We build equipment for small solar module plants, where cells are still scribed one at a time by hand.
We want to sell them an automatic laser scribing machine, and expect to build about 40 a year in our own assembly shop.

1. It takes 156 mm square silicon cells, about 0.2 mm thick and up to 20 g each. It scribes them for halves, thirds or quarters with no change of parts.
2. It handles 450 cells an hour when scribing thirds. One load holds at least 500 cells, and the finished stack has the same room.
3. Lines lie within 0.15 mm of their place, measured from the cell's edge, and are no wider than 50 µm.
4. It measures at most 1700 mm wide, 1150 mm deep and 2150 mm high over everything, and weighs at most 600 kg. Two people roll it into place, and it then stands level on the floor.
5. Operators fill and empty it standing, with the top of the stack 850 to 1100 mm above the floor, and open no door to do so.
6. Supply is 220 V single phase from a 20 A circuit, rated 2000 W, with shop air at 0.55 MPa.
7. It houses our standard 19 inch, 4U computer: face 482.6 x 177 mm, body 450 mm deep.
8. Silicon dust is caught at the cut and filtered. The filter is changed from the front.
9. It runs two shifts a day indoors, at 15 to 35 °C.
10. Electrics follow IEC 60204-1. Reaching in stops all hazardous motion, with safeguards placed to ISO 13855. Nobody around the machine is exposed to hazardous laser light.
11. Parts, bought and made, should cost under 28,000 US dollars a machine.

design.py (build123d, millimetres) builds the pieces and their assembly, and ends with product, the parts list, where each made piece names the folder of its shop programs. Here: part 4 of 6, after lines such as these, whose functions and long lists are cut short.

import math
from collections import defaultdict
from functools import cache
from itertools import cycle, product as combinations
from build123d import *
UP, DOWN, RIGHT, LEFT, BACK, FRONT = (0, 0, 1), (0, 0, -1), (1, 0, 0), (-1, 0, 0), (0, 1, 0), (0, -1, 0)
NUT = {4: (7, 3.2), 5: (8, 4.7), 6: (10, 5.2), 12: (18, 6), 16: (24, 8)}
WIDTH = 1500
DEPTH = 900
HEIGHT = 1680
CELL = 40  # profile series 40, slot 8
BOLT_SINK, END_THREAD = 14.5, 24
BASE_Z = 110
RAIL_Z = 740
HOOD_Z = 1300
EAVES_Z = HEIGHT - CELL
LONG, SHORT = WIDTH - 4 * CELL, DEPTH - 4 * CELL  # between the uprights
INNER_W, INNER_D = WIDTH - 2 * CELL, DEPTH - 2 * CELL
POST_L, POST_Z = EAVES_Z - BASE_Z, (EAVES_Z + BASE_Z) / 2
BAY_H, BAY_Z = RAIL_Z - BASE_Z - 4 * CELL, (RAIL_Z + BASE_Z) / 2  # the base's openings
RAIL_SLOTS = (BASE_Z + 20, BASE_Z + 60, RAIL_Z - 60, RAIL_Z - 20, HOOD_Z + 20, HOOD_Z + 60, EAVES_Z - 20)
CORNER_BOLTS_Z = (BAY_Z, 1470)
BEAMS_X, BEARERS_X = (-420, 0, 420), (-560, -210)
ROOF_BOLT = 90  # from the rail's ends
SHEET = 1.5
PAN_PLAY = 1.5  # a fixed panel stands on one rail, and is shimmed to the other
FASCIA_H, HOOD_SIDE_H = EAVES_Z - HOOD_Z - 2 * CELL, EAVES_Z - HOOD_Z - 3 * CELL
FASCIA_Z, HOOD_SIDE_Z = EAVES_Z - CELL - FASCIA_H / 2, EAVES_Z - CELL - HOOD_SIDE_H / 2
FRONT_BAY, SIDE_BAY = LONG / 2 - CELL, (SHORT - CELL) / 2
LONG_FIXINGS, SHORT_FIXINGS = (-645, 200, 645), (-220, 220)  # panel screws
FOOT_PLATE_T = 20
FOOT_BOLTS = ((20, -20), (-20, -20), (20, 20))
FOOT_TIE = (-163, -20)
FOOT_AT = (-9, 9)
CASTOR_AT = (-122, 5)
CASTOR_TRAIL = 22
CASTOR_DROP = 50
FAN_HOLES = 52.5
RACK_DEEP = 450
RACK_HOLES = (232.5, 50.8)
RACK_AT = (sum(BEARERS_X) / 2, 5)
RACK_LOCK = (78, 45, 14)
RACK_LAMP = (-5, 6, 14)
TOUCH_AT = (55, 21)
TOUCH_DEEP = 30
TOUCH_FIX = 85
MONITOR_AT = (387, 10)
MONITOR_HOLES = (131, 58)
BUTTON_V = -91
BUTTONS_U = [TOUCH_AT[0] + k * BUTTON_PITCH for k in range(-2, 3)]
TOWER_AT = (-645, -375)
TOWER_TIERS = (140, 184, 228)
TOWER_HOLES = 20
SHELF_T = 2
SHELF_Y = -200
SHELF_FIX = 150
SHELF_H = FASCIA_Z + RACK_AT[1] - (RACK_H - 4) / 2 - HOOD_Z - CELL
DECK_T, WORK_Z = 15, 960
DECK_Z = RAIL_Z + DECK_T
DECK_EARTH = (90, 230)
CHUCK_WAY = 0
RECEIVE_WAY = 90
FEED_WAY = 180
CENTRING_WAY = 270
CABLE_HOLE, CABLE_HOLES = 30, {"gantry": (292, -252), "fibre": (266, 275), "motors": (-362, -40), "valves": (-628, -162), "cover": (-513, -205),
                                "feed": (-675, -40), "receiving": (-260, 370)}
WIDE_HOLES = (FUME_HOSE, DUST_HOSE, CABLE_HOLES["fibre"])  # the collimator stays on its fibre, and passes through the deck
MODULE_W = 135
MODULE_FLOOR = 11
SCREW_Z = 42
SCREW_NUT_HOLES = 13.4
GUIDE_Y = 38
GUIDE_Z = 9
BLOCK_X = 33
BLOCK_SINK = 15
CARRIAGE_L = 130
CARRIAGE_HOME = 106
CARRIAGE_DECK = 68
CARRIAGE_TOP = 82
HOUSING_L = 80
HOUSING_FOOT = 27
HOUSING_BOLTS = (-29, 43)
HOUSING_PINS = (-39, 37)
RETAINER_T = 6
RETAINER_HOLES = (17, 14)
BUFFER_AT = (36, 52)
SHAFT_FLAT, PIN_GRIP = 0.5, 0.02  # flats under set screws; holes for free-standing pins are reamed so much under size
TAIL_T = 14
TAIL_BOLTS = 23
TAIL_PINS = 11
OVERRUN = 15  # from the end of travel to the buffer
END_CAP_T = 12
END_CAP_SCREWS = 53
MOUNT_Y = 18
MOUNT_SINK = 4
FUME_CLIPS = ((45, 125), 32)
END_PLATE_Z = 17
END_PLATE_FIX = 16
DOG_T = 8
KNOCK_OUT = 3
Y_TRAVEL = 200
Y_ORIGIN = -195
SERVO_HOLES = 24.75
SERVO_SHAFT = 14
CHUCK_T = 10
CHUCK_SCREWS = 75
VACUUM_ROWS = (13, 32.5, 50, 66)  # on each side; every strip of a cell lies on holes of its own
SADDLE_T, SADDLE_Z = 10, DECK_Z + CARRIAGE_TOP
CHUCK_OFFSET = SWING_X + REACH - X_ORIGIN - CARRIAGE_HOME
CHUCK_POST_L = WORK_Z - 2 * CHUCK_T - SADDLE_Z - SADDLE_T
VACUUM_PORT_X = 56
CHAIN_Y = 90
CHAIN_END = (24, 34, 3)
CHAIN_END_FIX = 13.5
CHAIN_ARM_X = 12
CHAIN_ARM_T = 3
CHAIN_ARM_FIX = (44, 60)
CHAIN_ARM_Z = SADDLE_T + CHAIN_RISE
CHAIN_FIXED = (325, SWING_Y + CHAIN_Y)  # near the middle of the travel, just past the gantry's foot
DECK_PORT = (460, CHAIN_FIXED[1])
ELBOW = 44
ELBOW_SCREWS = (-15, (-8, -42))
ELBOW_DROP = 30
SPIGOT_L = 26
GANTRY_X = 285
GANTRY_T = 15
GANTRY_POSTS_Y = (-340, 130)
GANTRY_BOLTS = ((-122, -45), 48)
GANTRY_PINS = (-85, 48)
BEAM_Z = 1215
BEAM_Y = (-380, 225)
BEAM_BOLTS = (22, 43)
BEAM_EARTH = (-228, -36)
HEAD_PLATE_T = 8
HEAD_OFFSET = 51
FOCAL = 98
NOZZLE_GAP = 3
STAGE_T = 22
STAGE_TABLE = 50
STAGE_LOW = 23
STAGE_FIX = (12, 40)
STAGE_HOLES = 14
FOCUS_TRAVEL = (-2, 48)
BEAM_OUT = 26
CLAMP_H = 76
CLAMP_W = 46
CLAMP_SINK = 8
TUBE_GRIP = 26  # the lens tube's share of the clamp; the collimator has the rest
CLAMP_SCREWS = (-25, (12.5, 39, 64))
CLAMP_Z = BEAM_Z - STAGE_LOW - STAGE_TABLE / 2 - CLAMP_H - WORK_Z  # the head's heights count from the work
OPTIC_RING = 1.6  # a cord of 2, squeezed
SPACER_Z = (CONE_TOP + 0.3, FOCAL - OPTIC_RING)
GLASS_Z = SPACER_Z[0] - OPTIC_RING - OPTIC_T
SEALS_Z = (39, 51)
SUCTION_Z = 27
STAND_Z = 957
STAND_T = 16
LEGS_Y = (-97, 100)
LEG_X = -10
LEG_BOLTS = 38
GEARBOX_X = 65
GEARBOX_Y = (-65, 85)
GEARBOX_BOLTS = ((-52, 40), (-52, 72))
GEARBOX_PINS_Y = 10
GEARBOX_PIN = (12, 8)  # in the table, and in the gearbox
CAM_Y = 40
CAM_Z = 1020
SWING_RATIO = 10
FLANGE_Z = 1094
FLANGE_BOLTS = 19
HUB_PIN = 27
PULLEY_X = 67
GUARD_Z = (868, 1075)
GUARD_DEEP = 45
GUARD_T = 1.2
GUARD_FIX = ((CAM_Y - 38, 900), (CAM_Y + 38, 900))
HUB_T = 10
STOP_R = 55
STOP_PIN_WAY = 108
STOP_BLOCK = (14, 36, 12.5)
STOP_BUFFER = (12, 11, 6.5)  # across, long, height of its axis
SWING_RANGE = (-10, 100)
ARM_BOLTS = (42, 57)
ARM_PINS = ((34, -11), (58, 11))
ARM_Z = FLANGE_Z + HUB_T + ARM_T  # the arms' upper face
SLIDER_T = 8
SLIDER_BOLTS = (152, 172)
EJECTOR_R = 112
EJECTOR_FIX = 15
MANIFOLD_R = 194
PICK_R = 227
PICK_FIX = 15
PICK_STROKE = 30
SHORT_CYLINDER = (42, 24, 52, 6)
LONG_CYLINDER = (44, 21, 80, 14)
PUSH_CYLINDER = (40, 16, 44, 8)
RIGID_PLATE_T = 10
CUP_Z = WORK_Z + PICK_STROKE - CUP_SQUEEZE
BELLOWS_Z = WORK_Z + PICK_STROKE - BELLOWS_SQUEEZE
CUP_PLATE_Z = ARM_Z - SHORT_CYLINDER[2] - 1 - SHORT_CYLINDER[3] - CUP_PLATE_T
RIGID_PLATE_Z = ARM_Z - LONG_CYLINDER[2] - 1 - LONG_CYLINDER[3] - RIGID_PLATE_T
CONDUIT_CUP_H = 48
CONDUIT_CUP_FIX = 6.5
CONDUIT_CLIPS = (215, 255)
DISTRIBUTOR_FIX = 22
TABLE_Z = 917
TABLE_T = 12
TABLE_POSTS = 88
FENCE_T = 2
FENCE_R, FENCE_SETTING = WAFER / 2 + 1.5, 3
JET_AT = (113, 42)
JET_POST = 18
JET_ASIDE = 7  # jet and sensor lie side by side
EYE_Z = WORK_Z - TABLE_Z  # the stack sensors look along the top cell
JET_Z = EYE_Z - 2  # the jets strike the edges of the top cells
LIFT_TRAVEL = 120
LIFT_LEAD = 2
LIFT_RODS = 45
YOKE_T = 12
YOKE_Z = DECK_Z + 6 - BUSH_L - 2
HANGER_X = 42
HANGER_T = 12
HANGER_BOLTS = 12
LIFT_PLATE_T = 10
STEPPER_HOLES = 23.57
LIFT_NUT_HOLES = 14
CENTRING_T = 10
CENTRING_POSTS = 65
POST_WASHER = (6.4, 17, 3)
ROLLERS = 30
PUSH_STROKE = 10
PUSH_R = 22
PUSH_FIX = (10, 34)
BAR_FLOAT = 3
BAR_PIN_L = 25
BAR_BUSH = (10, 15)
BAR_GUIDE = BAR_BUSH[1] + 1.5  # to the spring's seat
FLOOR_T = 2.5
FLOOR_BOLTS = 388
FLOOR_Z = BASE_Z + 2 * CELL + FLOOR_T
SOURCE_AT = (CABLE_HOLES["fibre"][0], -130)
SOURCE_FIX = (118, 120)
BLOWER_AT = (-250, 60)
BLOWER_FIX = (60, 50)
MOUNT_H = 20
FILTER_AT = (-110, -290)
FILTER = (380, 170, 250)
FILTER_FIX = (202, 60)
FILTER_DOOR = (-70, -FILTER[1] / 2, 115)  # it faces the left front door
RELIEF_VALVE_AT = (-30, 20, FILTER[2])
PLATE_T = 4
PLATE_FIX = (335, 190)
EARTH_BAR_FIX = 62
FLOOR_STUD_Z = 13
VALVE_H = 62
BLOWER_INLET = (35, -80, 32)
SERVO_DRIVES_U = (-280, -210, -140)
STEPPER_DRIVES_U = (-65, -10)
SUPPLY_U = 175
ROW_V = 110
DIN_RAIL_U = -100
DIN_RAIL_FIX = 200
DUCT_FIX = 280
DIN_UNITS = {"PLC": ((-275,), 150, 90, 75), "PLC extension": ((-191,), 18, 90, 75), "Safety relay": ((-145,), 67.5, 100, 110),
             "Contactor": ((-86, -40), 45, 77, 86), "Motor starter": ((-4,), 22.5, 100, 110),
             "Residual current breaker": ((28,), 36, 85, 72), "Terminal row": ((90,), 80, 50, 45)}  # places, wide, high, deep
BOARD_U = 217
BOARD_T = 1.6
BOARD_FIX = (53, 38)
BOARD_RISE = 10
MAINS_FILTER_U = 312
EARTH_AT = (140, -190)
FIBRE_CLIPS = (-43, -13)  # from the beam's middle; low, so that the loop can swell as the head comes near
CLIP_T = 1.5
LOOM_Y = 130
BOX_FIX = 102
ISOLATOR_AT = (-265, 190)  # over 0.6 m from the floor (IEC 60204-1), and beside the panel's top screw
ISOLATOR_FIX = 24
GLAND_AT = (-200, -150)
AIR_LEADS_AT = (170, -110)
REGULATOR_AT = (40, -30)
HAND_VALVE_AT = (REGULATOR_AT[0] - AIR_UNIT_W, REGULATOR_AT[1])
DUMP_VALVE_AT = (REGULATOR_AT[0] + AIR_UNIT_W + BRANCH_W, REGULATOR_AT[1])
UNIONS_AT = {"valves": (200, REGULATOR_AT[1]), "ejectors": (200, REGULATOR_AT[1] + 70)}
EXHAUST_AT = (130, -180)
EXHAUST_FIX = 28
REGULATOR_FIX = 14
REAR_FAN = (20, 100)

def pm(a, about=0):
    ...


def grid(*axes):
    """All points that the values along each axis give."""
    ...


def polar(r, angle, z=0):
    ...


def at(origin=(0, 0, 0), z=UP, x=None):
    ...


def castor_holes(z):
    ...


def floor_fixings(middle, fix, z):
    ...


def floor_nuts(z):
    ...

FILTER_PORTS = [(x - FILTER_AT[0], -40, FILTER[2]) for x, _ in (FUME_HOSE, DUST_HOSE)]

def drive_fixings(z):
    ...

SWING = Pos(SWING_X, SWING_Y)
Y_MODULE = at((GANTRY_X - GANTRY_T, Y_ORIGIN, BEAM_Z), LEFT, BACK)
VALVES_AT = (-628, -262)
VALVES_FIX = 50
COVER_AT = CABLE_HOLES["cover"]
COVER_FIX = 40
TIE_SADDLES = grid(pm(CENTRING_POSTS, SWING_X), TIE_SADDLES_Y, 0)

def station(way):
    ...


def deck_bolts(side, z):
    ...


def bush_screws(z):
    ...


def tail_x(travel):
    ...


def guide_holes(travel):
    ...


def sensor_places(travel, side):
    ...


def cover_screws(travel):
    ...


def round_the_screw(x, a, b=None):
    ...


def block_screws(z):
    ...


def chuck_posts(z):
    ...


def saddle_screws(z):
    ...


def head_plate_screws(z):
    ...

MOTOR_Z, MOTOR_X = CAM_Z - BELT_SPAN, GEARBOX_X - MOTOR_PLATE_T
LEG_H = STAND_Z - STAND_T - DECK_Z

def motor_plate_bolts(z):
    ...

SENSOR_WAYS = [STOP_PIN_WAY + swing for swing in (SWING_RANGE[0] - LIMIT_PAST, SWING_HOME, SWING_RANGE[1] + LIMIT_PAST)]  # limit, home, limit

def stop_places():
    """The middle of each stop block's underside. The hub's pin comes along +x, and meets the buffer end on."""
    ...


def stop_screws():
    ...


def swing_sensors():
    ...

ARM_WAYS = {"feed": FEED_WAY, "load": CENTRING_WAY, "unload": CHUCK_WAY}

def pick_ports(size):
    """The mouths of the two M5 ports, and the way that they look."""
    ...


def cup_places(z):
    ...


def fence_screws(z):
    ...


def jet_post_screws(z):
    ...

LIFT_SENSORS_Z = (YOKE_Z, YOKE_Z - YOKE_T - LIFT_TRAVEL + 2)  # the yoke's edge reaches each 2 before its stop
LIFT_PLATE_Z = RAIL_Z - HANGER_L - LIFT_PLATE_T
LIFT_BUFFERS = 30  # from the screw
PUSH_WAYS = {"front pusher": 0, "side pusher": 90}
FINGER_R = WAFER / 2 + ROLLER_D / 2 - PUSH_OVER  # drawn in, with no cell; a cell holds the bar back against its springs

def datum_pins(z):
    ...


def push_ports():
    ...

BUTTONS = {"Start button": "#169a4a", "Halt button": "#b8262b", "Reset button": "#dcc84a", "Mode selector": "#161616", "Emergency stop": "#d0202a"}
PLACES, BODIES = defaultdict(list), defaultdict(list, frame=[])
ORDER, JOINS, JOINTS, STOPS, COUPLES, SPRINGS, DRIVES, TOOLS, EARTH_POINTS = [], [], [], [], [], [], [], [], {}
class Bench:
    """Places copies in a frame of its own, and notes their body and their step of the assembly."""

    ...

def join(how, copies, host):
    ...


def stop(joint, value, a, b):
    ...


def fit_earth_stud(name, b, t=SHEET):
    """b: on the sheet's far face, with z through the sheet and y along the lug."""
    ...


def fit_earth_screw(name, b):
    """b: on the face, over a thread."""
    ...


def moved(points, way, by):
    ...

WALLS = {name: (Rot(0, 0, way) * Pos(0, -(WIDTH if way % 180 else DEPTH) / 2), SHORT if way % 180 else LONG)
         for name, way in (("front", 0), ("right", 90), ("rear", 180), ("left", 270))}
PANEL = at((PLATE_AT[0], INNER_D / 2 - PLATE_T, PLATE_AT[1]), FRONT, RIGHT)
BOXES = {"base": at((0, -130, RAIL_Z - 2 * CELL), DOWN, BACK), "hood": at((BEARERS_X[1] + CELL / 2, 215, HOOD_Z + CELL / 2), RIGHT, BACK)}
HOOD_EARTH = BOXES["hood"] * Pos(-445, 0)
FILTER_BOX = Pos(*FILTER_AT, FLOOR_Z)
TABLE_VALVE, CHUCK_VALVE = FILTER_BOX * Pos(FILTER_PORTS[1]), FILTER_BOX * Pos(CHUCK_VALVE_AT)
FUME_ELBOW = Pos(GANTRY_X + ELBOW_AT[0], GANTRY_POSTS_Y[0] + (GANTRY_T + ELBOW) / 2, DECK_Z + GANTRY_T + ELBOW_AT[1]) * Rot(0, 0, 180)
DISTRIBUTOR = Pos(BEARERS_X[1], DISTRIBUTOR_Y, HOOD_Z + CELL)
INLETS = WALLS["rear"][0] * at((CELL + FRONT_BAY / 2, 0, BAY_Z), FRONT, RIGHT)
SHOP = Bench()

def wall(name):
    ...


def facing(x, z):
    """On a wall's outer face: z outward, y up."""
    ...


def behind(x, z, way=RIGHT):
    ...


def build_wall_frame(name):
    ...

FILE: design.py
def build_frame():
    build_wall_frame("rear")
    SHOP.put("Cross beam", [at((x, 0, BASE_Z + CELL), BACK, RIGHT) for x in BEAMS_X], FRONT)
    SHOP.put("Cross beam", [at((x, 0, RAIL_Z - CELL), BACK, RIGHT) for x in BEAMS_X], FRONT)
    wall("rear").fit("Cap screw M8x45", grid(BEAMS_X, BOLT_SINK, RAIL_SLOTS[:4]), FRONT, 70)
    SHOP.slot_nuts(6, grid(BEAMS_X, pm(FLOOR_BOLTS), FLOOR_Z - FLOOR_T), UP, BACK)
    b = SHOP.aside("floor").on(Pos(0, 0, FLOOR_Z - FLOOR_T))
    floor, = b.put("Floor pan")
    join("press", b.fit("Clinch nut", floor_nuts(0), DOWN), floor)
    fit_earth_stud(floor, b.on(at((INNER_W / 2 - 2, 0, FLOOR_STUD_Z), LEFT, UP)), FLOOR_T)
    SHOP.step(["@floor"], FRONT, DEPTH)
    SHOP.fit("Button screw M6x12", grid(BEAMS_X, pm(FLOOR_BOLTS), FLOOR_Z), UP, 60)
    build_wall_frame("front")
    wall("front").fit("Cap screw M8x45", grid(BEAMS_X, BOLT_SINK, RAIL_SLOTS[:4]), FRONT, 70)
    for sx, sy in grid((-1, 1), (-1, 1)):
        corner = SHOP.on(Pos(sx * INNER_W / 2, sy * INNER_D / 2) * Rot(0, 0, math.degrees(math.atan2(sy, sx)) - 45))
        b = corner.aside(name := f"corner post {len(PLACES['Corner post']) + 1}")
        b.put("Corner post", Pos(0, 0, POST_Z))
        b.slot_nuts(6, grid(0, CELL / 2, CORNER_BOLTS_Z), LEFT, UP)
        b.slot_nuts(6, grid(CELL / 2, 0, CORNER_BOLTS_Z), FRONT, UP)
        SHOP.step([f"@{name}"], (sx, 0, 0))
    for name in ("front", "rear", "right", "left"):
        if WALLS[name][1] == SHORT:
            build_wall_frame(name)
        for s in (-1, 1):
            wall(name).fit("Cap screw M6x35", grid(s * (WALLS[name][1] / 2 + BOLT_SINK), CELL / 2, CORNER_BOLTS_Z), (-s, 0, 0), 60)


def build_feet():
    under = BASE_Z - FOOT_PLATE_T
    for sx, sy in grid((-1, 1), (-1, 1)):
        b = SHOP.on(Pos(sx * INNER_W / 2, sy * INNER_D / 2))

        def here(points, z):
            return [(sx * p[0], -sy * p[1], z) for p in points]

        b.slot_nuts(6, here([FOOT_TIE], BASE_Z), DOWN, RIGHT)
        b.put("Foot plate", at((0, 0, BASE_Z - FOOT_PLATE_T / 2), (0, 0, -sx * sy), (sx, 0, 0)), DOWN, 30)
        b.fit("Cap screw M8x30", here(FOOT_BOLTS, under), DOWN)
        b.fit("Cap screw M6x30", here([FOOT_TIE], under), DOWN)
        castor = b.on(at(here([CASTOR_AT], under)[0]))
        castor.step(castor.add("Castor fork", Location()) + castor.add("Castor wheel", at((0, -CASTOR_TRAIL, -CASTOR_DROP), RIGHT)), (0, sy, 0), 150)
        b.fit("Button screw M6x16", here(castor_holes(0), under - 3), DOWN)
        foot = b.aside(name := f"foot {len(PLACES['Levelling foot']) + 1}")
        foot.unit(["Levelling foot", "Foot pad"], Pos(here([FOOT_AT], 0)[0]))
        foot.fit("Thin nut M16", here([FOOT_AT], under - NUT[16][1]), UP, 60)
        b.step([f"@{name}"], DOWN, 50)


def build_back_plate():
    plate = SHOP.on(PANEL)
    b = plate.aside("switchgear")
    b.put("Back plate")
    b.put("Power supply", Pos(SUPPLY_U, ROW_V))
    b.put("Servo drive", [Pos(u, ROW_V) for u in SERVO_DRIVES_U])
    b.put("Stepper drive", [Pos(u, ROW_V) for u in STEPPER_DRIVES_U], UP, 160)
    b.put("Mains filter", Pos(MAINS_FILTER_U, -ROW_V), UP, 160)
    b.fit("Button screw M4x8", drive_fixings(3))
    rail, = b.put("DIN rail", Pos(DIN_RAIL_U, -ROW_V), UP, 160)
    b.put("Wire duct", Location(), UP, 160)
    b.fit("Button screw M4x6", grid(pm(DIN_RAIL_FIX, DIN_RAIL_U), -ROW_V, 1) + grid(pm(DUCT_FIX), 0, 2))
    for name, (places, *_) in DIN_UNITS.items():
        join("snap", b.put(name, [Pos(u, -ROW_V) for u in places], UP, 160), rail)
    b.put("Earth bar", Pos(*EARTH_AT), UP, 160)
    b.fit("Cap screw M4x12", grid(pm(EARTH_BAR_FIX, EARTH_AT[0]), EARTH_AT[1], 8))
    b.fit("Board standoff", floor_fixings((BOARD_U, -ROW_V), BOARD_FIX, 0))
    b.put("Interlock board", Pos(BOARD_U, -ROW_V, BOARD_RISE), UP, 160)
    b.fit("Button screw M3x6", floor_fixings((BOARD_U, -ROW_V), BOARD_FIX, BOARD_RISE + BOARD_T))
    plate.slot_nuts(6, grid(pm(PLATE_FIX[0]), pm(PLATE_FIX[1]), -PLATE_T), UP, BACK)
    SHOP.along(["@switchgear"], (0, -90, 0), (-WIDTH, 0, 0))
    plate.fit("Cap screw M6x14", grid(pm(PLATE_FIX[0]), pm(PLATE_FIX[1]), 0), UP, 200)


def build_floor_units():
    b = SHOP.on(Pos(0, 0, FLOOR_Z))
    b.along(b.add("Laser source", Pos(*SOURCE_AT)), (0, 0, 30), (0, -600, 0))
    b.fit("Button screw M5x8", floor_fixings(SOURCE_AT, SOURCE_FIX, 3))
    b.fit("Rubber mount", floor_fixings(BLOWER_AT, BLOWER_FIX, 0))
    b.along(b.add("Blower", Pos(*BLOWER_AT, MOUNT_H)), (0, 0, 10), (-700, 0, 0))
    b.fit("Button screw M5x8", floor_fixings(BLOWER_AT, BLOWER_FIX, MOUNT_H + 3))
    door = Pos(*FILTER_AT) * at(FILTER_DOOR, FRONT, RIGHT)
    box, *_ = b.along(b.add("Dust filter", Pos(*FILTER_AT)) + b.add("Filter cartridge", door) + b.add("Filter cover", door), (0, 0, 25), (0, 40, 0), (-900, 0, 0))
    b.fit("Button screw M5x8", floor_fixings(FILTER_AT, FILTER_FIX, 3))
    valve, = SHOP.put("Vacuum valve", TABLE_VALVE, UP, 25)
    SHOP.put("Chuck valve", CHUCK_VALVE, UP, 25)
    SHOP.put("Relief valve", FILTER_BOX * Pos(RELIEF_VALVE_AT), UP, 25)
    for end, spigot in {"fume inlet": box, "table valve": valve, "filter": box, "blower": "Blower-1", "outlet": "Blower-1", "exhaust": "Exhaust port-1"}.items():
        fit_hose_clamp(SHOP, end, spigot)


def hose_ends():
    """The root of each spigot, with z along it."""
    x, y, z = Vector(*BLOWER_AT, FLOOR_Z + MOUNT_H) + Vector(BLOWER_INLET)
    return {"elbow": FUME_ELBOW * at((ELBOW / 2, 0, -ELBOW_DROP), RIGHT, DOWN),
            "fume inlet": FILTER_BOX * Pos(FILTER_PORTS[0]),
            "table": station(CENTRING_WAY) * at((0, 0, WORK_Z - CENTRING_T), DOWN, LEFT),
            "table valve": TABLE_VALVE * Pos(0, 0, VALVE_H),
            "filter": at((x, FILTER_AT[1] + FILTER[1] / 2, z), BACK, UP),
            "blower": at((x, y, z), FRONT, UP),
            "outlet": at((x - 2 * BLOWER_INLET[0], y, z), FRONT, UP),
            "exhaust": INLETS * at((*EXHAUST_AT, -SHEET), DOWN, BACK)}


def fit_hose_clamp(b, end, spigot):
    join("clamp", Bench(hose_ends()[end], b.body, b.steps).put("Hose clamp", Pos(0, 0, SPIGOT_L - 10), UP, 20), spigot)


def build_deck():
    for piece, side in (("Right deck", 1), ("Left deck", -1)):  # on trestles, with all that is bolted from below
        b = SHOP.aside(piece.lower())
        deck, = b.put(piece, Pos(0, 0, DECK_Z))
        fit_earth_screw(deck, b.on(at((side * DECK_EARTH[0], DECK_EARTH[1], RAIL_Z), DOWN, RIGHT)))
        if side > 0:
            b.put("Vacuum elbow", at((*DECK_PORT, RAIL_Z), DOWN, FRONT), DOWN, 20)
    build_lift(b, "feed", FEED_WAY)
    build_lift(b, "receiving", RECEIVE_WAY)
    site = b.on(station(CENTRING_WAY))
    site.fit("Centring post", grid(pm(CENTRING_POSTS), pm(CENTRING_POSTS), DECK_Z))
    site.fit("Large washer M6", grid(pm(CENTRING_POSTS), pm(CENTRING_POSTS), RAIL_Z), DOWN)
    site.fit("Cap screw M6x16", grid(pm(CENTRING_POSTS), pm(CENTRING_POSTS), RAIL_Z - POST_WASHER[2]), DOWN)
    site = b.on(SWING)
    site.put("Stand leg", [at((LEG_X, y, DECK_Z + LEG_H / 2), FRONT, RIGHT) for y in LEGS_Y])
    site.fit("Cap screw M6x25", grid(pm(LEG_BOLTS, LEG_X), LEGS_Y, RAIL_Z), DOWN)
    join("press", site.fit("Dowel 5x20", grid(LEG_X, LEGS_Y, DECK_Z + 8), DOWN, 30), deck)
    for side, plate, lift in ((1, "@right deck", 35), (-1, "@left deck", 290)):
        for p in deck_bolts(side, RAIL_Z):
            SHOP.slot_nuts(6, [p], UP, RIGHT if abs(p[1]) > INNER_D / 2 else BACK)
        SHOP.along([plate], (0, 0, lift), (-100 * side, 0, 0), (0, -DEPTH - 50, 0))
        for p in deck_bolts(side, DECK_Z):
            SHOP.fit("Countersunk screw M6x25", [p])
    for x, y in dict.fromkeys((*CABLE_HOLES.values(), *WIDE_HOLES)):
        join("press", SHOP.fit("Hose bush" if (x, y) in WIDE_HOLES else "Grommet", [(x, y, DECK_Z)], UP, 30), "Right deck-1" if x > 0 else "Left deck-1")

def build_module(name, frame, start, travel, lead, mounts, side, watts, stands_at):
    title, spin, tail, car = name.title(), f"{name} screw", tail_x(travel), CARRIAGE_HOME + stands_at
    site = SHOP.on(frame)
    b = site.aside(f"{name} module")

    def axial(x):
        return at((x, 0, SCREW_Z), RIGHT, BACK)

    base, = b.put(f"{title} base")
    join("press", b.fit("Dowel 5x20", grid(tail + TAIL_T / 2, pm(TAIL_PINS), 0.5), UP, 70), base)
    b.put("Tail block", at((tail, 0, 0), LEFT, FRONT))
    b.fit("Cap screw M5x16", grid(tail + TAIL_T / 2, pm(TAIL_BOLTS), 5.5), DOWN)
    far = b.fit("End buffer", grid(tail, pm(BUFFER_AT[0]), BUFFER_AT[1]), LEFT)
    b.put(f"{title} guide rail", [Pos(0, y, GUIDE_Z) for y in pm(GUIDE_Y)], UP, 70)
    b.fit("Cap screw M4x16", grid(guide_holes(travel), pm(GUIDE_Y), GUIDE_Z + 9.7))
    b.put(f"{title} guide block", [Pos(car + BLOCK_X, y, GUIDE_Z) for y in pm(GUIDE_Y)], LEFT, car + 250, name)
    b.put(f"{title} guide block", [Pos(car - BLOCK_X, y, GUIDE_Z) for y in pm(GUIDE_Y)], LEFT, car + 250, name)
    slide = b.on(Pos(car, 0), name)
    carriage, = slide.put("Carriage")
    slide.fit("Cap screw M4x20", block_screws(CARRIAGE_DECK - BLOCK_SINK), UP, 50)
    s = b.aside(f"{name} spindle", spin)
    screw, nut = s.step(s.add(f"{title} ball screw", axial(0)) + s.add(f"{title} ball nut", axial(car - CARRIAGE_L / 2), body=name))
    inner, _ = s.unit(["Floating bearing inner ring", ("Floating bearing outer ring", "frame")], axial(tail), RIGHT, 20)
    join("press", [inner], screw)
    join("snap", s.put("Circlip", axial(tail + 8), RIGHT, 10), screw)
    b.step([f"@{name} spindle"], LEFT, tail + 220)
    slide.fit("Cap screw M5x20", round_the_screw(-CARRIAGE_L / 2 - 10, SCREW_NUT_HOLES), LEFT)
    h = b.aside(f"{name} drive end")
    housing, = h.put("Drive housing")
    for x in (-16, -8):
        h.unit([("Fixed bearing inner ring", spin), "Fixed bearing outer ring"], axial(x), RIGHT, 25)
    h.put("Bearing retainer", axial(0), RIGHT, 20)
    h.fit("Countersunk screw M4x14", round_the_screw(RETAINER_T, *RETAINER_HOLES), RIGHT)
    near = h.fit("End buffer", grid(RETAINER_T, pm(BUFFER_AT[0]), BUFFER_AT[1]), RIGHT)
    b.step([f"@{name} drive end"], LEFT, 210)
    join("press", b.fit("Dowel 5x20", grid(HOUSING_PINS[0], pm(HOUSING_PINS[1]), 3), UP, 80), base)
    b.fit("Cap screw M6x25", grid(HOUSING_BOLTS[0], pm(HOUSING_BOLTS[1]), HOUSING_FOOT))
    b.put("Bearing spacer", axial(-22), LEFT, 160, spin)
    b.put("Lock nut M12x1", axial(-28), LEFT, 160, spin)
    b.put("Coupling", at((-66, 0, SCREW_Z), RIGHT, BACK), LEFT, 160, spin)
    b.unit([f"Servo case {watts} W", (f"Servo rotor {watts} W", spin)], axial(-HOUSING_L), LEFT, 160)
    motor = b.steps[-1]["put"]
    b.fit("Cap screw M5x16", round_the_screw(-HOUSING_L - 7, SERVO_HOLES), LEFT)
    b.fit("Set screw M4x8", [(x, 0, SCREW_Z + d / 2 - SHAFT_FLAT + 8) for x, d in ((-58, SERVO_SHAFT), (-40, 10))], UP, 40, spin)
    b.put("Limit sensor", [at(p, (0, side, 0), (-side, 0, 0)) for p in sensor_places(travel, side)], (0, side, 0), 20)
    b.fit("Cap screw M3x12", moved(sensor_places(travel, side), BACK, 8 * side), (0, side, 0))
    if name == "cross":
        join("press", b.put("Split grommet", Location(), UP, 40), base)
        clips = grid(FUME_CLIPS[0], MODULE_W / 2, FUME_CLIPS[1])
        b.put("Fume tube clip", [at(p, BACK, RIGHT) for p in clips], BACK, 20)
        b.fit("Button screw M4x6", moved(clips, BACK, CLIP_T), BACK, 30)
    site.step([f"@{name} module"], UP, 100)
    site.fit("Cap screw M6x20", grid(mounts, pm(MOUNT_Y), MODULE_FLOOR - MOUNT_SINK), UP, 100)
    site.along(site.add(f"{title} cover", Location()), (0, 0, 20))
    site.fit("Button screw M4x12", cover_screws(travel))
    for x, out in [(tail + TAIL_T, RIGHT)] + [(start, LEFT)] * (start < -HOUSING_L):
        site.put("End cap", at((x, 0, 0), out, (0, out[0], 0)), out, 30)
        site.fit("Cap screw M4x16", moved(grid(x, pm(END_CAP_SCREWS), MODULE_FLOOR / 2), out, END_CAP_T - 4.5), out)
    if start < -HOUSING_L:
        cap = site.on(at((start - END_CAP_T + KNOCK_OUT, 0, END_PLATE_Z), LEFT, FRONT))
        cap.put("Blanking plate", Location(), UP, 20)
        cap.fit("Button screw M3x6", grid(pm(END_PLATE_FIX), 0, 1))
    span = [-stands_at - OVERRUN, travel - stands_at + OVERRUN]
    site.joint(name, "slide", (car, 0, SCREW_Z), RIGHT, range=span)
    site.joint(spin, "hinge", (0, 0, SCREW_Z), RIGHT)
    stop(name, span[0], carriage, near[0])
    stop(name, span[1], carriage, far[0])
    COUPLES.append({"follows": spin, "drive": name, "ratio": -360 / lead, "between": [screw, nut], "unit": True})
    DRIVES.append({"joint": name, "by": motor, "rated": 350, "peak": 1000, "speed": 30 * lead, "brake": False})


def build_chuck():
    site = SHOP.on(station(CHUCK_WAY) * Pos(0, 0, SADDLE_Z), "scribe")
    b = site.aside("chuck stand")
    b.put("Saddle")
    b.fit("Chuck post", chuck_posts(SADDLE_T))
    b.fit("Cap screw M5x16", chuck_posts(5.5), DOWN)
    edge = (MODULE_W + 1) / 2
    b.put("Sensor dog", at((-CHUCK_OFFSET, edge, 4), BACK, LEFT), BACK)
    b.fit("Cap screw M3x14", grid(pm(6, -CHUCK_OFFSET), edge + DOG_T, 4), BACK)
    b.fit("Chain standoff", grid(CHAIN_ARM_X, CHAIN_ARM_FIX, SADDLE_T))
    b.put("Chain arm", Pos(CHAIN_ARM_X, 0, CHAIN_ARM_Z))
    b.fit("Button screw M4x10", grid(CHAIN_ARM_X, CHAIN_ARM_FIX, CHAIN_ARM_Z + CHAIN_ARM_T))
    b.put("Chain end", at((CHAIN_ARM_X, CHAIN_Y, CHAIN_ARM_Z), DOWN, RIGHT), DOWN, 30)
    b.fit("Button screw M3x8", grid(CHAIN_ARM_X, pm(CHAIN_END_FIX, CHAIN_Y), CHAIN_ARM_Z - CHAIN_END[2]), DOWN, 30)
    site.step(["@chuck stand"])
    site.fit("Cap screw M5x20", saddle_screws(SADDLE_T))
    site = site.on(Pos(0, 0, SADDLE_T + CHUCK_POST_L))
    b = site.aside("chuck base")
    b.put("Chuck base")
    b.put("Vacuum elbow", at((VACUUM_PORT_X, 0, 0), DOWN, RIGHT), DOWN, 20)
    site.step(["@chuck base"])
    site.fit("Cap screw M5x16", chuck_posts(CHUCK_T - 5.5))
    plate, = site.put("Chuck plate", Pos(0, 0, CHUCK_T))
    for s in (-1, 1):
        site.fit("Cap screw M4x16", grid(s * CHUCK_SCREWS, pm(CHUCK_SCREWS), 0), DOWN)
        site.then((s * 40, 0, 0))
    TOOLS.append({"on": plate, "at": site.point((0, VACUUM_ROWS[0], 2 * CHUCK_T)), "payload_kg": 0.02})


HEAD = Pos(GANTRY_X - GANTRY_T - CARRIAGE_TOP - HEAD_PLATE_T - STAGE_T - BEAM_OUT, Y_ORIGIN + CARRIAGE_HOME + Y_TRAVEL - HEAD_OFFSET, WORK_Z)


def build_gantry():
    for k, y in enumerate(GANTRY_POSTS_Y, 1):
        site = SHOP.on(Pos(GANTRY_X, y, DECK_Z))
        b = site.aside(f"gantry post {k}")
        foot, = b.put("Gantry foot")
        post, = b.put("Gantry post", at((0, 0, BEAM_Z - DECK_Z), RIGHT, BACK))
        gusset, = b.put("Gantry gusset", at((0, GANTRY_T / 2, GANTRY_T), FRONT, RIGHT), UP, 20)
        b.then((-150, 0, 0))
        join("weld", [post, gusset], foot)  # MAG fillets
        join("weld", [gusset], post)
        site.along([f"@gantry post {k}"], (0, 0, 3), (0, math.copysign(400, y), 0))
        join("press", site.fit("Dowel 8x28", grid(GANTRY_PINS[0], pm(GANTRY_PINS[1]), -13), UP, 40), "Right deck-1")
        site.fit("Cap screw M10x20", grid(GANTRY_BOLTS[0], pm(GANTRY_BOLTS[1]), GANTRY_T - 9), UP, 40)
    beam, = SHOP.put("Gantry beam", at((GANTRY_X - GANTRY_T, 0, BEAM_Z), RIGHT, BACK), LEFT)
    SHOP.fit("Cap screw M8x25", [p for y in GANTRY_POSTS_Y for p in grid(GANTRY_X + GANTRY_T, pm(BEAM_BOLTS[0], y), pm(BEAM_BOLTS[1], BEAM_Z))], RIGHT)
    fit_earth_screw(beam, SHOP.on(at((GANTRY_X, BEAM_EARTH[0], BEAM_Z + BEAM_EARTH[1]), RIGHT, FRONT)))
    seats = grid(GANTRY_X - GANTRY_T / 2, BEAM_Y[1], [BEAM_Z + v for v in FIBRE_CLIPS])
    SHOP.fit("Guard standoff", seats, BACK)
    SHOP.put("Fibre clip", [at(p, BACK, UP) for p in moved(seats, BACK, GUARD_DEEP)], BACK, 20)
    SHOP.fit("Button screw M4x8", moved(seats, BACK, GUARD_DEEP + CLIP_T), BACK)
    site = SHOP.on(FUME_ELBOW)
    b = site.aside("fume elbow")
    elbow, = b.put("Hose elbow")
    spigot, = b.fit("Hose spigot", [(ELBOW / 2, 0, -ELBOW_DROP)], RIGHT)
    join("press", [spigot], elbow)
    fit_hose_clamp(b, "elbow", spigot)
    b.fit("Suction fitting", [(0, 0, 0)])
    site.step(["@fume elbow"], FRONT)
    site.fit("Cap screw M4x50", grid(ELBOW_SCREWS[0], -ELBOW / 2, ELBOW_SCREWS[1]), FRONT)


def build_head():
    site = SHOP.on(Y_MODULE * Pos(CARRIAGE_HOME + Y_TRAVEL, 0, CARRIAGE_TOP), "cross")
    b = site.aside("focus slide")
    b.put("Head plate")
    stage = b.on(Pos(-HEAD_OFFSET, 0, HEAD_PLATE_T) * Rot(0, 0, 180))
    fixed, table = stage.step(stage.add("Focus stage", Location()) + stage.add("Focus table", Pos(0, -STAGE_LOW), body="focus"))
    stage.fit("Button screw M4x16", grid(pm(STAGE_FIX[0]), pm(STAGE_FIX[1]), -HEAD_PLATE_T), DOWN)
    edge = -(MODULE_W + 1) / 2
    b.put("Sensor dog", at((0, edge, 4), FRONT, RIGHT), FRONT)
    b.fit("Cap screw M3x14", grid(pm(6), edge - DOG_T, 4), FRONT)
    site.step(["@focus slide"])
    site.fit("Cap screw M5x16", head_plate_screws(HEAD_PLATE_T))
    site = SHOP.on(HEAD, "focus")
    bracket, = site.put("Head bracket", Pos(0, 0, CLAMP_Z), LEFT)
    site.fit("Button screw M4x16", grid(BEAM_OUT - 8, pm(STAGE_HOLES), pm(STAGE_HOLES, CLAMP_Z + CLAMP_H + STAGE_TABLE / 2)), LEFT)
    b = site.aside("optics")
    tube, = b.put("Lens tube")
    b.put("Focus lens", Pos(0, 0, FOCAL), DOWN)
    b.put("Optics O-ring", Pos(0, 0, SPACER_Z[1] + OPTIC_RING / 2), DOWN)
    b.put("Lens spacer", Location(), DOWN)
    c = b.aside("cone with glass")
    cone, = c.put("Nozzle cone")
    c.put("Guard glass", Pos(0, 0, GLASS_Z))
    c.put("Optics O-ring", Pos(0, 0, SPACER_Z[0] - OPTIC_RING / 2))
    b.step(["@cone with glass"], DOWN)
    for z in SEALS_Z[::-1]:
        b.put("Nozzle O-ring", Pos(0, 0, z), DOWN)
    b.put("Nozzle shroud", Location(), DOWN)
    b.fit("Set screw M4x8", [(0, 14.97 + 8, sum(SEALS_Z) / 2)], BACK)
    b.fit("Suction fitting", [(0, 21, SUCTION_Z)], BACK)
    site.along(["@optics"], (0, 0, -TUBE_GRIP - 4), (0, 60, 0))
    join("clamp", [tube, *site.put("Collimator", Pos(0, 0, CLAMP_Z + TUBE_GRIP), UP, 110)], bracket)
    site.fit("Cap screw M5x30", grid(CLAMP_SCREWS[0], CLAMP_W / 2 - CLAMP_SINK, [CLAMP_Z + z for z in CLAMP_SCREWS[1]]), BACK, 45)
    site.joint("focus", "slide", (BEAM_OUT + 10, 0, CLAMP_Z + CLAMP_H), UP, on="cross", range=FOCUS_TRAVEL, holds_by=[table, fixed])
    for end in FOCUS_TRAVEL:
        stop("focus", end, table, fixed)
    TOOLS.append({"on": cone, "at": site.point((2, 0, NOZZLE_GAP)), "payload_kg": 0})


def build_lift(deck, name, way):
    lift, spin = f"{name} lift", f"{name} lift screw"
    site = deck.on(station(way))
    bushes = site.fit("Ball bush", grid(0, pm(LIFT_RODS), DECK_Z), UP, 70)
    site.fit("Cap screw M4x16", bush_screws(DECK_Z + 6))
    b = site.aside(f"{name} lift drive")
    b.put("Lift plate", Pos(0, 0, LIFT_PLATE_Z))
    motor = b.unit(["Stepper case", ("Lead screw", spin)], Pos(0, 0, LIFT_PLATE_Z), DOWN, 210)
    b.fit("Cap screw M4x14", grid(pm(STEPPER_HOLES), pm(STEPPER_HOLES), LIFT_PLATE_Z - 5), DOWN)
    buffers = b.fit("End buffer", grid(0, pm(LIFT_BUFFERS), LIFT_PLATE_Z + LIFT_PLATE_T))
    y = b.aside(f"{name} yoke", lift)
    yoke, = y.put("Lift yoke", Pos(0, 0, YOKE_Z))
    nut, = y.put("Lead nut", Pos(0, 0, YOKE_Z))
    y.fit("Cap screw M4x14", grid(0, pm(LIFT_NUT_HOLES), YOKE_Z + 5))
    y.fit("Lift rod", grid(0, pm(LIFT_RODS), YOKE_Z))
    y.fit("Cap screw M5x20", grid(0, pm(LIFT_RODS), YOKE_Z - YOKE_T), DOWN)
    b.step([f"@{name} yoke"])  # wound down the lead screw
    b.put("Lift hanger", [at((x, 0, RAIL_Z), RIGHT, BACK) for x in pm(HANGER_X)], BACK, 100)
    b.fit("Cap screw M6x20", grid(pm(HANGER_X), pm(HANGER_BOLTS), LIFT_PLATE_Z), DOWN)
    b.fit("Lift limit sensor", grid(HANGER_X + HANGER_T / 2, 0, LIFT_SENSORS_Z), RIGHT, 40)
    site.step([f"@{name} lift drive"], DOWN, 230)
    site.fit("Cap screw M6x25", grid(pm(HANGER_X), pm(HANGER_BOLTS), DECK_Z))
    site.fit("Magazine post", grid(pm(TABLE_POSTS), pm(TABLE_POSTS), DECK_Z))
    site.fit("Cap screw M6x25", grid(pm(TABLE_POSTS), pm(TABLE_POSTS), RAIL_Z), DOWN)
    site.joint(lift, "slide", (0, 0, YOKE_Z), UP, range=[-LIFT_TRAVEL, 2])
    site.joint(spin, "hinge", (0, 0, LIFT_PLATE_Z), UP)
    stop(lift, -LIFT_TRAVEL, yoke, buffers[0])
    stop(lift, 2, yoke, bushes[0])
    COUPLES.append({"follows": spin, "drive": lift, "ratio": -360 / LIFT_LEAD, "between": [motor[1], nut], "unit": True})
    DRIVES.append({"joint": lift, "by": motor, "rated": 400, "peak": 600, "speed": 20, "brake": False})


def build_magazine(name, way):
    lift, site = f"{name} lift", SHOP.on(station(way))
    top = site.on(Pos(0, 0, TABLE_Z))
    b = top.aside(f"{name} magazine")
    b.put("Magazine table")
    for piece, side in zip(cycle(("Open fence", "Fence")), range(0, 360, 90)):
        f = b.on(Rot(0, 0, side)).aside(f"{name} fence {side}")
        fence, = f.put(piece, at((FENCE_R, 0, 0), RIGHT, BACK))
        join("weld", f.put("Fence foot", Pos(FENCE_R + FENCE_T, 0), RIGHT), fence)  # four spot welds
        b.step([f"@{name} fence {side}"], UP, 230)
    b.fit("Button screw M4x10", fence_screws(FENCE_T))
    b.put("Jet post", [at(p, RIGHT, BACK) for p in grid(JET_AT[0], pm(JET_AT[1]), 0)], UP, 70)
    b.fit("Cap screw M5x20", jet_post_screws(-TABLE_T), DOWN)
    if way == FEED_WAY:
        b.put("Jet throttle", [at(p, RIGHT, DOWN) for p in grid(JET_AT[0] + JET_POST / 2, pm(JET_AT[1], -JET_ASIDE), JET_Z)], RIGHT, 20)
    b.fit("Stack sensor", grid(JET_AT[0] + JET_POST / 2, pm(JET_AT[1], JET_ASIDE), EYE_Z), RIGHT, 30)
    top.step([f"@{name} magazine"], UP, 210)
    top.fit("Cap screw M6x16", grid(pm(TABLE_POSTS), pm(TABLE_POSTS), -7))
    platen, = site.put("Platen", Pos(0, 0, WORK_Z), body=lift)
    site.fit("Cap screw M5x12", grid(0, pm(LIFT_RODS), WORK_Z - 5.2), body=lift)
    TOOLS.append({"on": platen, "at": site.point((0, 0, WORK_Z)), "payload_kg": 6.8})


def build_centring_table():
    site = SHOP.on(station(CENTRING_WAY) * Pos(0, 0, WORK_Z))
    b = site.aside("centring station")
    table, = b.put("Centring table")
    join("press", b.fit("Dowel 6x12", datum_pins(-8)), table)
    spigot, = b.fit("Hose spigot", [(0, 0, -CENTRING_T)], DOWN)
    join("press", [spigot], table)
    fit_hose_clamp(b, "table", spigot)
    _, thick, length, plate = PUSH_CYLINDER
    for name, way in PUSH_WAYS.items():
        p = b.on(Rot(0, 0, way) * Pos(0, 0, -CENTRING_T - thick / 2))
        cylinder = p.unit(["Push cylinder", ("Push rod", name)], at((PUSH_R, 0, 0), LEFT, FRONT), DOWN)
        p.on(at((PUSH_R, 0, 0), LEFT, FRONT)).put("Speed controller", [at(port, FRONT, RIGHT) for port in push_ports()], FRONT, 20)
        p.fit("Cap screw M3x22", [(PUSH_R + r, 0, -thick / 2) for r in PUSH_FIX], DOWN)
        p.joint(name, "slide", (PUSH_R + length, 0, 0), RIGHT, range=[0, PUSH_STROKE])
        stop(name, 0, *cylinder)
        stop(name, PUSH_STROKE, *cylinder)
        DRIVES.append({"joint": name, "by": cylinder, "rated": 20, "peak": 24, "speed": 50, "brake": False})
        sprung, face = f"{name} bar", PUSH_R + length + 1 + plate
        f = p.aside(sprung, sprung)
        bar, = f.put("Push bar", Pos(FINGER_R, 0))
        join("press", f.fit("Guide bush", [(face + BAR_BUSH[1], PICK_FIX, 0)], LEFT), bar)
        join("press", f.fit("Thread insert", grid(FINGER_R, pm(ROLLERS), 7)), bar)  # knurled, and melted in
        f.fit("Roller", grid(FINGER_R, pm(ROLLERS), 7))
        f.fit("Roller screw, thread lock", grid(FINGER_R, pm(ROLLERS), 7), UP, 30)
        p.step([f"@{sprung}"], DOWN)
        for y in pm(PICK_FIX):
            spring, = p.fit("Push spring", [(face + BAR_GUIDE, y, 0)], RIGHT, body=sprung)
            pin, = p.fit("Guide screw, thread lock", [(face, y, 0)], RIGHT, 45, name)
            SPRINGS.append({"copy": spring, "from": [sprung, p.point((face + BAR_GUIDE, y, 0))], "to": [name, p.point((face + BAR_PIN_L, y, 0))]})
        p.joint(sprung, "slide", (face, 0, 0), RIGHT, on=name, range=[0, BAR_FLOAT])
        stop(sprung, 0, bar, cylinder[1])
        stop(sprung, BAR_FLOAT, bar, pin)
    site.step(["@centring station"])
    site.fit("Button screw M6x16", grid(pm(CENTRING_POSTS), pm(CENTRING_POSTS), -4))


def build_swing_drive():
    site = SHOP.on(SWING)
    b = site.aside("swing drive")
    top = b.on(Pos(0, 0, STAND_Z))
    table, = top.put("Stand table")
    b.put("Motor plate", at((MOTOR_X, CAM_Y, MOTOR_Z), RIGHT, BACK), DOWN)
    top.fit("Cap screw M5x20", motor_plate_bolts(-6))
    for piece, x in zip(("Diamond pin", "Dowel 5x20"), GEARBOX_BOLTS[0]):
        join("press", top.put(piece, Pos(x, GEARBOX_PINS_Y, -GEARBOX_PIN[0]), UP, 30), table)
    case, turret, cam, _ = top.step(top.add("Gearbox case", Location()) + top.add("Gearbox turret", Location(), body="swing")
                                    + b.add("Gearbox cam", at((0, CAM_Y, CAM_Z), RIGHT, UP), body="swing cam")
                                    + top.add("Gearbox plate", at((8, GEARBOX_Y[0] + 5, 70), FRONT, RIGHT)))
    top.fit("Cap screw M6x25", grid(*GEARBOX_BOLTS, -STAND_T), DOWN)
    seat = (MOTOR_X, CAM_Y, MOTOR_Z)
    motor = b.step(b.add("Servo case 400 W", at(seat, RIGHT, FRONT)) + b.add("Servo rotor 400 W", at(seat, RIGHT, UP), body="swing motor"), LEFT, 180)
    for piece, x, out in (("Cap screw M5x30", MOTOR_X - 7, LEFT), ("Washer M5", GEARBOX_X, RIGHT), ("Lock nut M5", GEARBOX_X + 1, RIGHT)):
        b.fit(piece, grid(x, pm(SERVO_HOLES, CAM_Y), pm(SERVO_HOLES, MOTOR_Z)), out)
    pulleys = []
    for piece, z, body in (("Pulley", MOTOR_Z, "swing motor"), ("Cam pulley", CAM_Z, "swing cam")):
        pulleys += b.put(piece, at((PULLEY_X, CAM_Y, z), RIGHT, BACK), RIGHT, 40, body)
        b.fit("Set screw M4x8", [(PULLEY_X + 4, CAM_Y - SERVO_SHAFT / 2 + SHAFT_FLAT - 8, z)], FRONT, body=body)
        b.joint(body, "hinge", (MOTOR_X, CAM_Y, z), RIGHT)
    belt, = b.add("Belt", at((PULLEY_X + 10, CAM_Y, MOTOR_Z), RIGHT, BACK))
    b.steps.append({"put": [belt], "in_place": "wound"})  # slipped over the pulleys with the motor raised
    b.fit("Guard standoff", [(GEARBOX_X, *p) for p in GUARD_FIX], RIGHT)
    b.put("Belt guard", at((GEARBOX_X + GUARD_DEEP + GUARD_T, CAM_Y, sum(GUARD_Z) / 2), LEFT, BACK), RIGHT)
    b.fit("Button screw M4x8", [(GEARBOX_X + GUARD_DEEP + GUARD_T, *p) for p in GUARD_FIX], RIGHT)
    for k, place in enumerate(stop_places(), 1):
        end = top.on(place).aside(f"swing stop {k}")
        end.put("Stop block")
        end.fit("Swing buffer", [(-STOP_BLOCK[0] / 2, 0, STOP_BUFFER[2])], LEFT)
        top.step([f"@swing stop {k}"])
    top.fit("Cap screw M5x16", moved(stop_screws(), UP, STOP_BLOCK[2] - 5.5))
    top.put("Limit sensor", [Pos(p) * Rot(0, 0, way + 90) for p, way in zip(swing_sensors(), SENSOR_WAYS)])
    top.fit("Cap screw M3x14", moved(swing_sensors(), UP, 8))
    site.step(["@swing drive"], UP, 150)
    site.fit("Cap screw M6x20", grid(pm(LEG_BOLTS, LEG_X), LEGS_Y, STAND_Z - 7))
    join("press", site.fit("Dowel 5x20", grid(LEG_X, LEGS_Y, STAND_Z - STAND_T - 8), UP, 30), table)
    site.joint("swing", "hinge", (0, 0, FLANGE_Z), UP, range=SWING_RANGE)
    COUPLES.append({"follows": "swing cam", "drive": "swing", "ratio": SWING_RATIO, "between": [cam, turret], "unit": True})
    COUPLES.append({"follows": "swing motor", "drive": "swing cam", "between": pulleys, "belt": belt})
    DRIVES.append({"joint": "swing", "by": motor, "rated": 11, "peak": 30, "speed": 180, "brake": False})  # 25:1; the drive's torque limit holds it to these


def build_arms():
    hub = SHOP.on(SWING * Pos(0, 0, FLANGE_Z), "swing")
    plate, = hub.put("Arm hub")
    join("press", hub.fit("Dowel 5x16", [(0, HUB_PIN, -6.5)], UP, 30) + hub.fit("Dowel 8x20", [polar(STOP_R, STOP_PIN_WAY, -11)], UP, 30), plate)
    hub.fit("Cap screw M6x12", grid(pm(FLANGE_BOLTS), pm(FLANGE_BOLTS), HUB_T - 6.5))
    hub.put("Conduit cup", Pos(0, 0, HUB_T))
    hub.fit("Cap screw M4x12", grid(pm(CONDUIT_CUP_FIX), 0, HUB_T + 6), UP, 60)
    hub.fit("Conduit gland", [(0, 0, HUB_T + CONDUIT_CUP_H)])
    for name, way in ARM_WAYS.items():
        pick, rigid = f"{name} pick", name == "load"
        site = SHOP.on(SWING * Rot(0, 0, way), "swing")
        b = site.aside(f"{name} arm")
        top = b.on(Pos(0, 0, ARM_Z))
        top.put("Arm")
        top.put("Arm slider")
        top.fit("Cap screw M5x20", grid(SLIDER_BOLTS, 0, SLIDER_T))
        top.put("Ejector", Pos(EJECTOR_R, 0))
        top.fit("Cap screw M4x20", grid(pm(EJECTOR_FIX, EJECTOR_R), 0, 12), UP, 50)
        top.put("Vacuum manifold", Pos(MANIFOLD_R, 0, SLIDER_T))
        top.fit("Cap screw M4x16", grid(MANIFOLD_R, pm(PICK_FIX), SLIDER_T + 10))
        kind = "Twin-rod" if rigid else "Compact"
        holes = grid(PICK_R, pm(PICK_FIX), 0) if rigid else grid(pm(PICK_FIX, PICK_R), 0, 0)
        cylinder = top.unit([f"{kind} cylinder", (f"{kind} cylinder rod", pick)], Pos(PICK_R, 0) * Rot(0, 0, 90 * rigid), DOWN)
        top.fit("Cap screw M4x16", moved(holes, UP, SLIDER_T))
        ports, out = pick_ports(LONG_CYLINDER if rigid else SHORT_CYLINDER)
        top.on(Pos(PICK_R, 0) * Rot(0, 0, 90 * rigid)).put("Speed controller", [at(p, out, BACK if rigid else LEFT) for p in ports], out, 20)
        head = b.on(body=pick)
        z = RIGID_PLATE_Z if rigid else CUP_PLATE_Z
        head.put("Rigid cup plate" if rigid else "Cup plate", Pos(0, 0, z), DOWN)
        head.fit("Cap screw M4x20" if rigid else "Button screw M4x10", moved(holes, UP, z), DOWN)
        stem, lips = ("Rigid", BELLOWS_Z) if rigid else ("Sprung", CUP_Z)
        for x, y, _ in cup_places(0):
            _, cup = head.step(head.add(f"{stem} stem", Pos(x, y, z)) + head.add(f"{stem} suction cup", Pos(x, y, lips)), DOWN, 40)
        if rigid:
            head.fit("Push-in fitting", cup_places(z + RIGID_PLATE_T))
        site.step([f"@{name} arm"])
        site.fit("Cap screw M6x20", grid(ARM_BOLTS, 0, ARM_Z))
        join("press", site.fit("Dowel 5x20", [(*p, ARM_Z - 20) for p in ARM_PINS], UP, 30), plate)
        site.joint(pick, "slide", (PICK_R, 0, z), DOWN, range=[0, PICK_STROKE])
        stop(pick, 0, *cylinder)
        stop(pick, PICK_STROKE, *cylinder)
        DRIVES.append({"joint": pick, "by": cylinder, "rated": 90, "peak": 100, "speed": 200, "brake": False})
        TOOLS.append({"on": cup, "at": site.point((x, y, lips)), "payload_kg": 0.02})


def build_deck_units():
    b = SHOP.on(Pos(0, 0, DECK_Z))
    b.put("Valve bank", Pos(*VALVES_AT))
    b.fit("Cap screw M4x16", grid(VALVES_AT[0], pm(VALVES_FIX, VALVES_AT[1]), 6))
    b.fit("Guard standoff", grid(COVER_AT[0], pm(COVER_FIX, COVER_AT[1]), 0))
    b.put("Cable cover", at((*COVER_AT, GUARD_DEEP + SHEET), DOWN, RIGHT))
    b.fit("Button screw M4x8", grid(COVER_AT[0], pm(COVER_FIX, COVER_AT[1]), GUARD_DEEP + SHEET))
    b.put("Tie saddle", [Pos(p) for p in TIE_SADDLES])
    b.fit("Cap screw M4x12", moved(TIE_SADDLES, UP, 4), UP, 40)
    b.put("Chain end", Pos(*CHAIN_FIXED), UP, 30)
    b.fit("Button screw M3x8", grid(CHAIN_FIXED[0], pm(CHAIN_END_FIX, CHAIN_FIXED[1]), CHAIN_END[2]), UP, 30)
    b.put("Vacuum elbow", at((*DECK_PORT, 0), UP, LEFT), UP, 20)


def fit_panel(site, piece, w, h, fixings, fittings=None, reach=100):
    """site: the panel's own frame. Its fittings go on first, at the bench."""
    for s in (-1, 1):
        site.slot_nuts(5, grid(fixings, s * h / 2, CELL / 2), (0, -s, 0), RIGHT)
    b = site.aside(name := f"{piece.lower()} {len(PLACES[piece]) + 1}")
    panel, = b.put(piece)
    fit_earth_stud(panel, b.on(at(((w - PAN_PLAY) / 2, 0, CELL / 2), LEFT, DOWN)))
    if fittings:
        fittings(b.on(Rot(180, 0, 0)))
    site.step([f"@{name}"], DOWN, 100)
    site.put("Panel shim", [at(p, BACK, RIGHT) for p in grid(fixings, -h / 2, CELL / 2)], UP, 30)
    for s, screw, grip in ((-1, "Button screw M5x12", PAN_PLAY + SHEET), (1, "Button screw M5x10", SHEET)):
        site.fit(screw, grid(fixings, s * (h / 2 - grip), CELL / 2), (0, -s, 0), 32)
        site.then((0, 0, reach))


def fit_fan(site):
    """site: on the panel's outer face."""
    site.unit(["Fan frame", "Fan rotor"], at((0, 0, -SHEET), DOWN, RIGHT), DOWN, 30)
    site.put("Fan grille")
    site.fit("Button screw M4x16", grid(pm(FAN_HOLES), pm(FAN_HOLES), 5))


def build_hood():
    mid = CELL / 2
    SHOP.put("Bearer", [at((x, 0, HOOD_Z + mid), BACK, RIGHT) for x in BEARERS_X], UP, 360)
    for s in (-1, 1):
        SHOP.fit("Cap screw M8x45", grid(BEARERS_X, s * (DEPTH / 2 - BOLT_SINK), HOOD_Z + mid), (0, s, 0), 70)
    fit_junction_box("hood")
    b = SHOP.on(HOOD_EARTH)
    b.slot_nuts(4, grid(pm(EARTH_BAR_FIX), 0, 0), UP, RIGHT)
    b.put("Earth bar")
    b.fit("Cap screw M4x16", grid(pm(EARTH_BAR_FIX), 0, 8))
    clips = grid(BEARERS_X[1], CONDUIT_CLIPS, HOOD_Z + CELL)
    SHOP.slot_nuts(4, clips, UP, BACK)
    SHOP.put("Conduit clip", [at(p, UP, FRONT) for p in clips])
    SHOP.fit("Button screw M4x10", moved(clips, UP, CLIP_T), UP, 40)
    SHOP.slot_nuts(6, grid(BEARERS_X, pm(SHELF_FIX, SHELF_Y), HOOD_Z + CELL), UP, BACK)
    SHOP.put("Computer shelf", at((RACK_AT[0], SHELF_Y, HOOD_Z + CELL + SHELF_H), DOWN, RIGHT), UP, 320)
    SHOP.fit("Button screw M6x12", grid(BEARERS_X, pm(SHELF_FIX, SHELF_Y), HOOD_Z + CELL + SHELF_T))
    for name, (_, span) in WALLS.items():
        b = wall(name).aside(f"{name} roof rail")
        b.put("Roof rail" if span == LONG else "Side roof rail", at((0, CELL, EAVES_Z), LEFT, FRONT))
        b.slot_nuts(6, grid(pm(span / 2 - ROOF_BOLT), mid, EAVES_Z), DOWN, RIGHT)
        wall(name).step([f"@{name} roof rail"])
        wall(name).fit("Cap screw M6x35", grid(pm(span / 2 - ROOF_BOLT), mid, EAVES_Z - CELL + BOLT_SINK), DOWN, 60)
        wall(name).put("Corner cap", at((span / 2 + CELL, CELL, EAVES_Z), UP, FRONT))
        wall(name).fit("Cap screw M8x25", [(span / 2 + CELL + mid, mid, EAVES_Z + 6)], UP, 70)
    fit_panel(wall("front").on(behind(0, FASCIA_Z)), "Fascia", LONG, FASCIA_H, LONG_FIXINGS, fit_controls)
    b = wall("front").on(facing(0, FASCIA_Z) * Pos(*RACK_AT))
    case, *inserts = b.step(b.add("Computer", Location()) + b.add("Computer lock", Pos(RACK_LOCK)) + b.add("Computer lamp", Pos(RACK_LAMP)), UP, RACK_DEEP + 20)
    join("press", inserts, case)  # they come fitted, each with a nut
    b.fit("Button screw M6x12", grid(pm(RACK_HOLES[0]), pm(RACK_HOLES[1]), 3))
    b.fit("Nut M6", grid(pm(RACK_HOLES[0]), pm(RACK_HOLES[1]), -SHEET), DOWN)
    fit_panel(wall("rear").on(behind(0, FASCIA_Z)), "Hood back panel", LONG, FASCIA_H, LONG_FIXINGS)
    b = SHOP.on(DISTRIBUTOR)
    b.slot_nuts(5, grid(0, pm(DISTRIBUTOR_FIX), 0), UP, BACK)
    b.put("Air distributor")
    b.fit("Cap screw M5x12", grid(0, pm(DISTRIBUTOR_FIX), 3), UP, 50)
    for name in ("right", "left"):
        fit_panel(wall(name).on(behind(0, HOOD_SIDE_Z)), "Hood side panel", SHORT, HOOD_SIDE_H, SHORT_FIXINGS, fit_fan)
    fit_panel(SHOP.on(at((0, 0, HEIGHT), DOWN, RIGHT)), "Roof panel", INNER_W, INNER_D, LONG_FIXINGS, fit_tower, EAVES_Z - HOOD_Z + 28)


def fit_tower(roof):
    b = roof.on(Pos(*TOWER_AT))
    b.step(b.add("Tower body", Location()) + [b.add(f"{colour} tower lens", Pos(0, 0, z))[0] for colour, z in zip(("Green", "Amber", "Red"), TOWER_TIERS)])
    b.fit("Button screw M4x8", grid(pm(TOWER_HOLES), 0, -SHEET), DOWN)

def fit_controls(face):
    b = face.on(Pos(*TOUCH_AT))
    case, glass = b.unit(["Touch panel", "Touch screen"])
    join("glue", [glass], case)
    b.put("Panel clip", [Rot(0, 0, a) * Pos(TOUCH_FIX, 0) for a in (0, 180)], DOWN)
    b.fit("Button screw M4x8", grid(pm(TOUCH_FIX), 0, -TOUCH_DEEP - 2), DOWN)
    b = face.on(Pos(*MONITOR_AT))
    case, glass = b.unit(["Monitor", "Monitor screen"])
    join("glue", [glass], case)
    b.fit("Button screw M4x10", grid(pm(MONITOR_HOLES[0]), pm(MONITOR_HOLES[1]), 2))
    b.fit("Nut M4", grid(pm(MONITOR_HOLES[0]), pm(MONITOR_HOLES[1]), -SHEET), DOWN)
    for u, name in zip(BUTTONS_U, BUTTONS):
        face.unit([f"{name} body", f"{name} head"], Pos(u, BUTTON_V))
    face.fit("Ring nut", grid(BUTTONS_U, BUTTON_V, -SHEET), DOWN, 45)


def fit_inlets(face):
    b = face.on(Pos(*ISOLATOR_AT))
    b.put("Isolator switch", Location(), DOWN)
    b.put("Isolator handle")
    b.fit("Button screw M4x16", grid(pm(ISOLATOR_FIX), pm(ISOLATOR_FIX), 6))
    face.fit("Gland", [(*GLAND_AT, 0), (*AIR_LEADS_AT, 0)])
    face.put("Bulkhead union", [Pos(*p) for p in UNIONS_AT.values()])
    face.fit("Gland nut", [(*p, -SHEET) for p in (GLAND_AT, AIR_LEADS_AT, *UNIONS_AT.values())], DOWN, 30)
    for piece, (u, v) in (("Hand valve", HAND_VALVE_AT), ("Air regulator", REGULATOR_AT), ("Dump valve", DUMP_VALVE_AT)):  # outside, where a hand reaches them
        face.put(piece, Pos(u, v), UP, 80)
        face.fit("Button screw M4x8", grid(pm(REGULATOR_FIX, u), v, -SHEET), DOWN)
    face.put("Exhaust port", Pos(*EXHAUST_AT))
    face.fit("Button screw M4x8", grid(pm(EXHAUST_FIX, EXHAUST_AT[0]), EXHAUST_AT[1], -SHEET), DOWN)
    fit_fan(face.on(Pos(*REAR_FAN)))


def fit_junction_box(name):
    b = SHOP.on(BOXES[name])
    b.slot_nuts(5, grid(pm(BOX_FIX), 0, 0), UP, RIGHT)
    b.put("Junction box")
    b.fit("Cap screw M5x16", grid(pm(BOX_FIX), 0, 7), UP, 60)


def build_base():
    fit_junction_box("base")
    rings = grid(BEAMS_X, LOOM_Y, RAIL_Z - 2 * CELL)
    SHOP.slot_nuts(5, rings, DOWN, BACK)
    SHOP.put("Loom ring", [at(p, DOWN, BACK) for p in rings], DOWN)
    SHOP.fit("Cap screw M5x12", moved(rings, DOWN, 3), DOWN, 70)
    bay = CELL + FRONT_BAY / 2
    fit_panel(wall("rear").on(behind(-bay, BAY_Z)), "Rear panel", FRONT_BAY, BAY_H, SHORT_FIXINGS)
    fit_panel(wall("rear").on(behind(bay, BAY_Z)), "Inlet panel", FRONT_BAY, BAY_H, SHORT_FIXINGS, fit_inlets)
    build_back_plate()
    build_floor_units()
    fit_panel(wall("left").on(behind(0, BAY_Z)), "Left panel", SHORT, BAY_H, SHORT_FIXINGS)
    build_door("left door", "front", "Front door", -1)
    build_door("right door", "front", "Front door", 1)
    build_door("fan door", "right", "Fan door", -1)
    build_door("side door", "right", "Side door", 1)
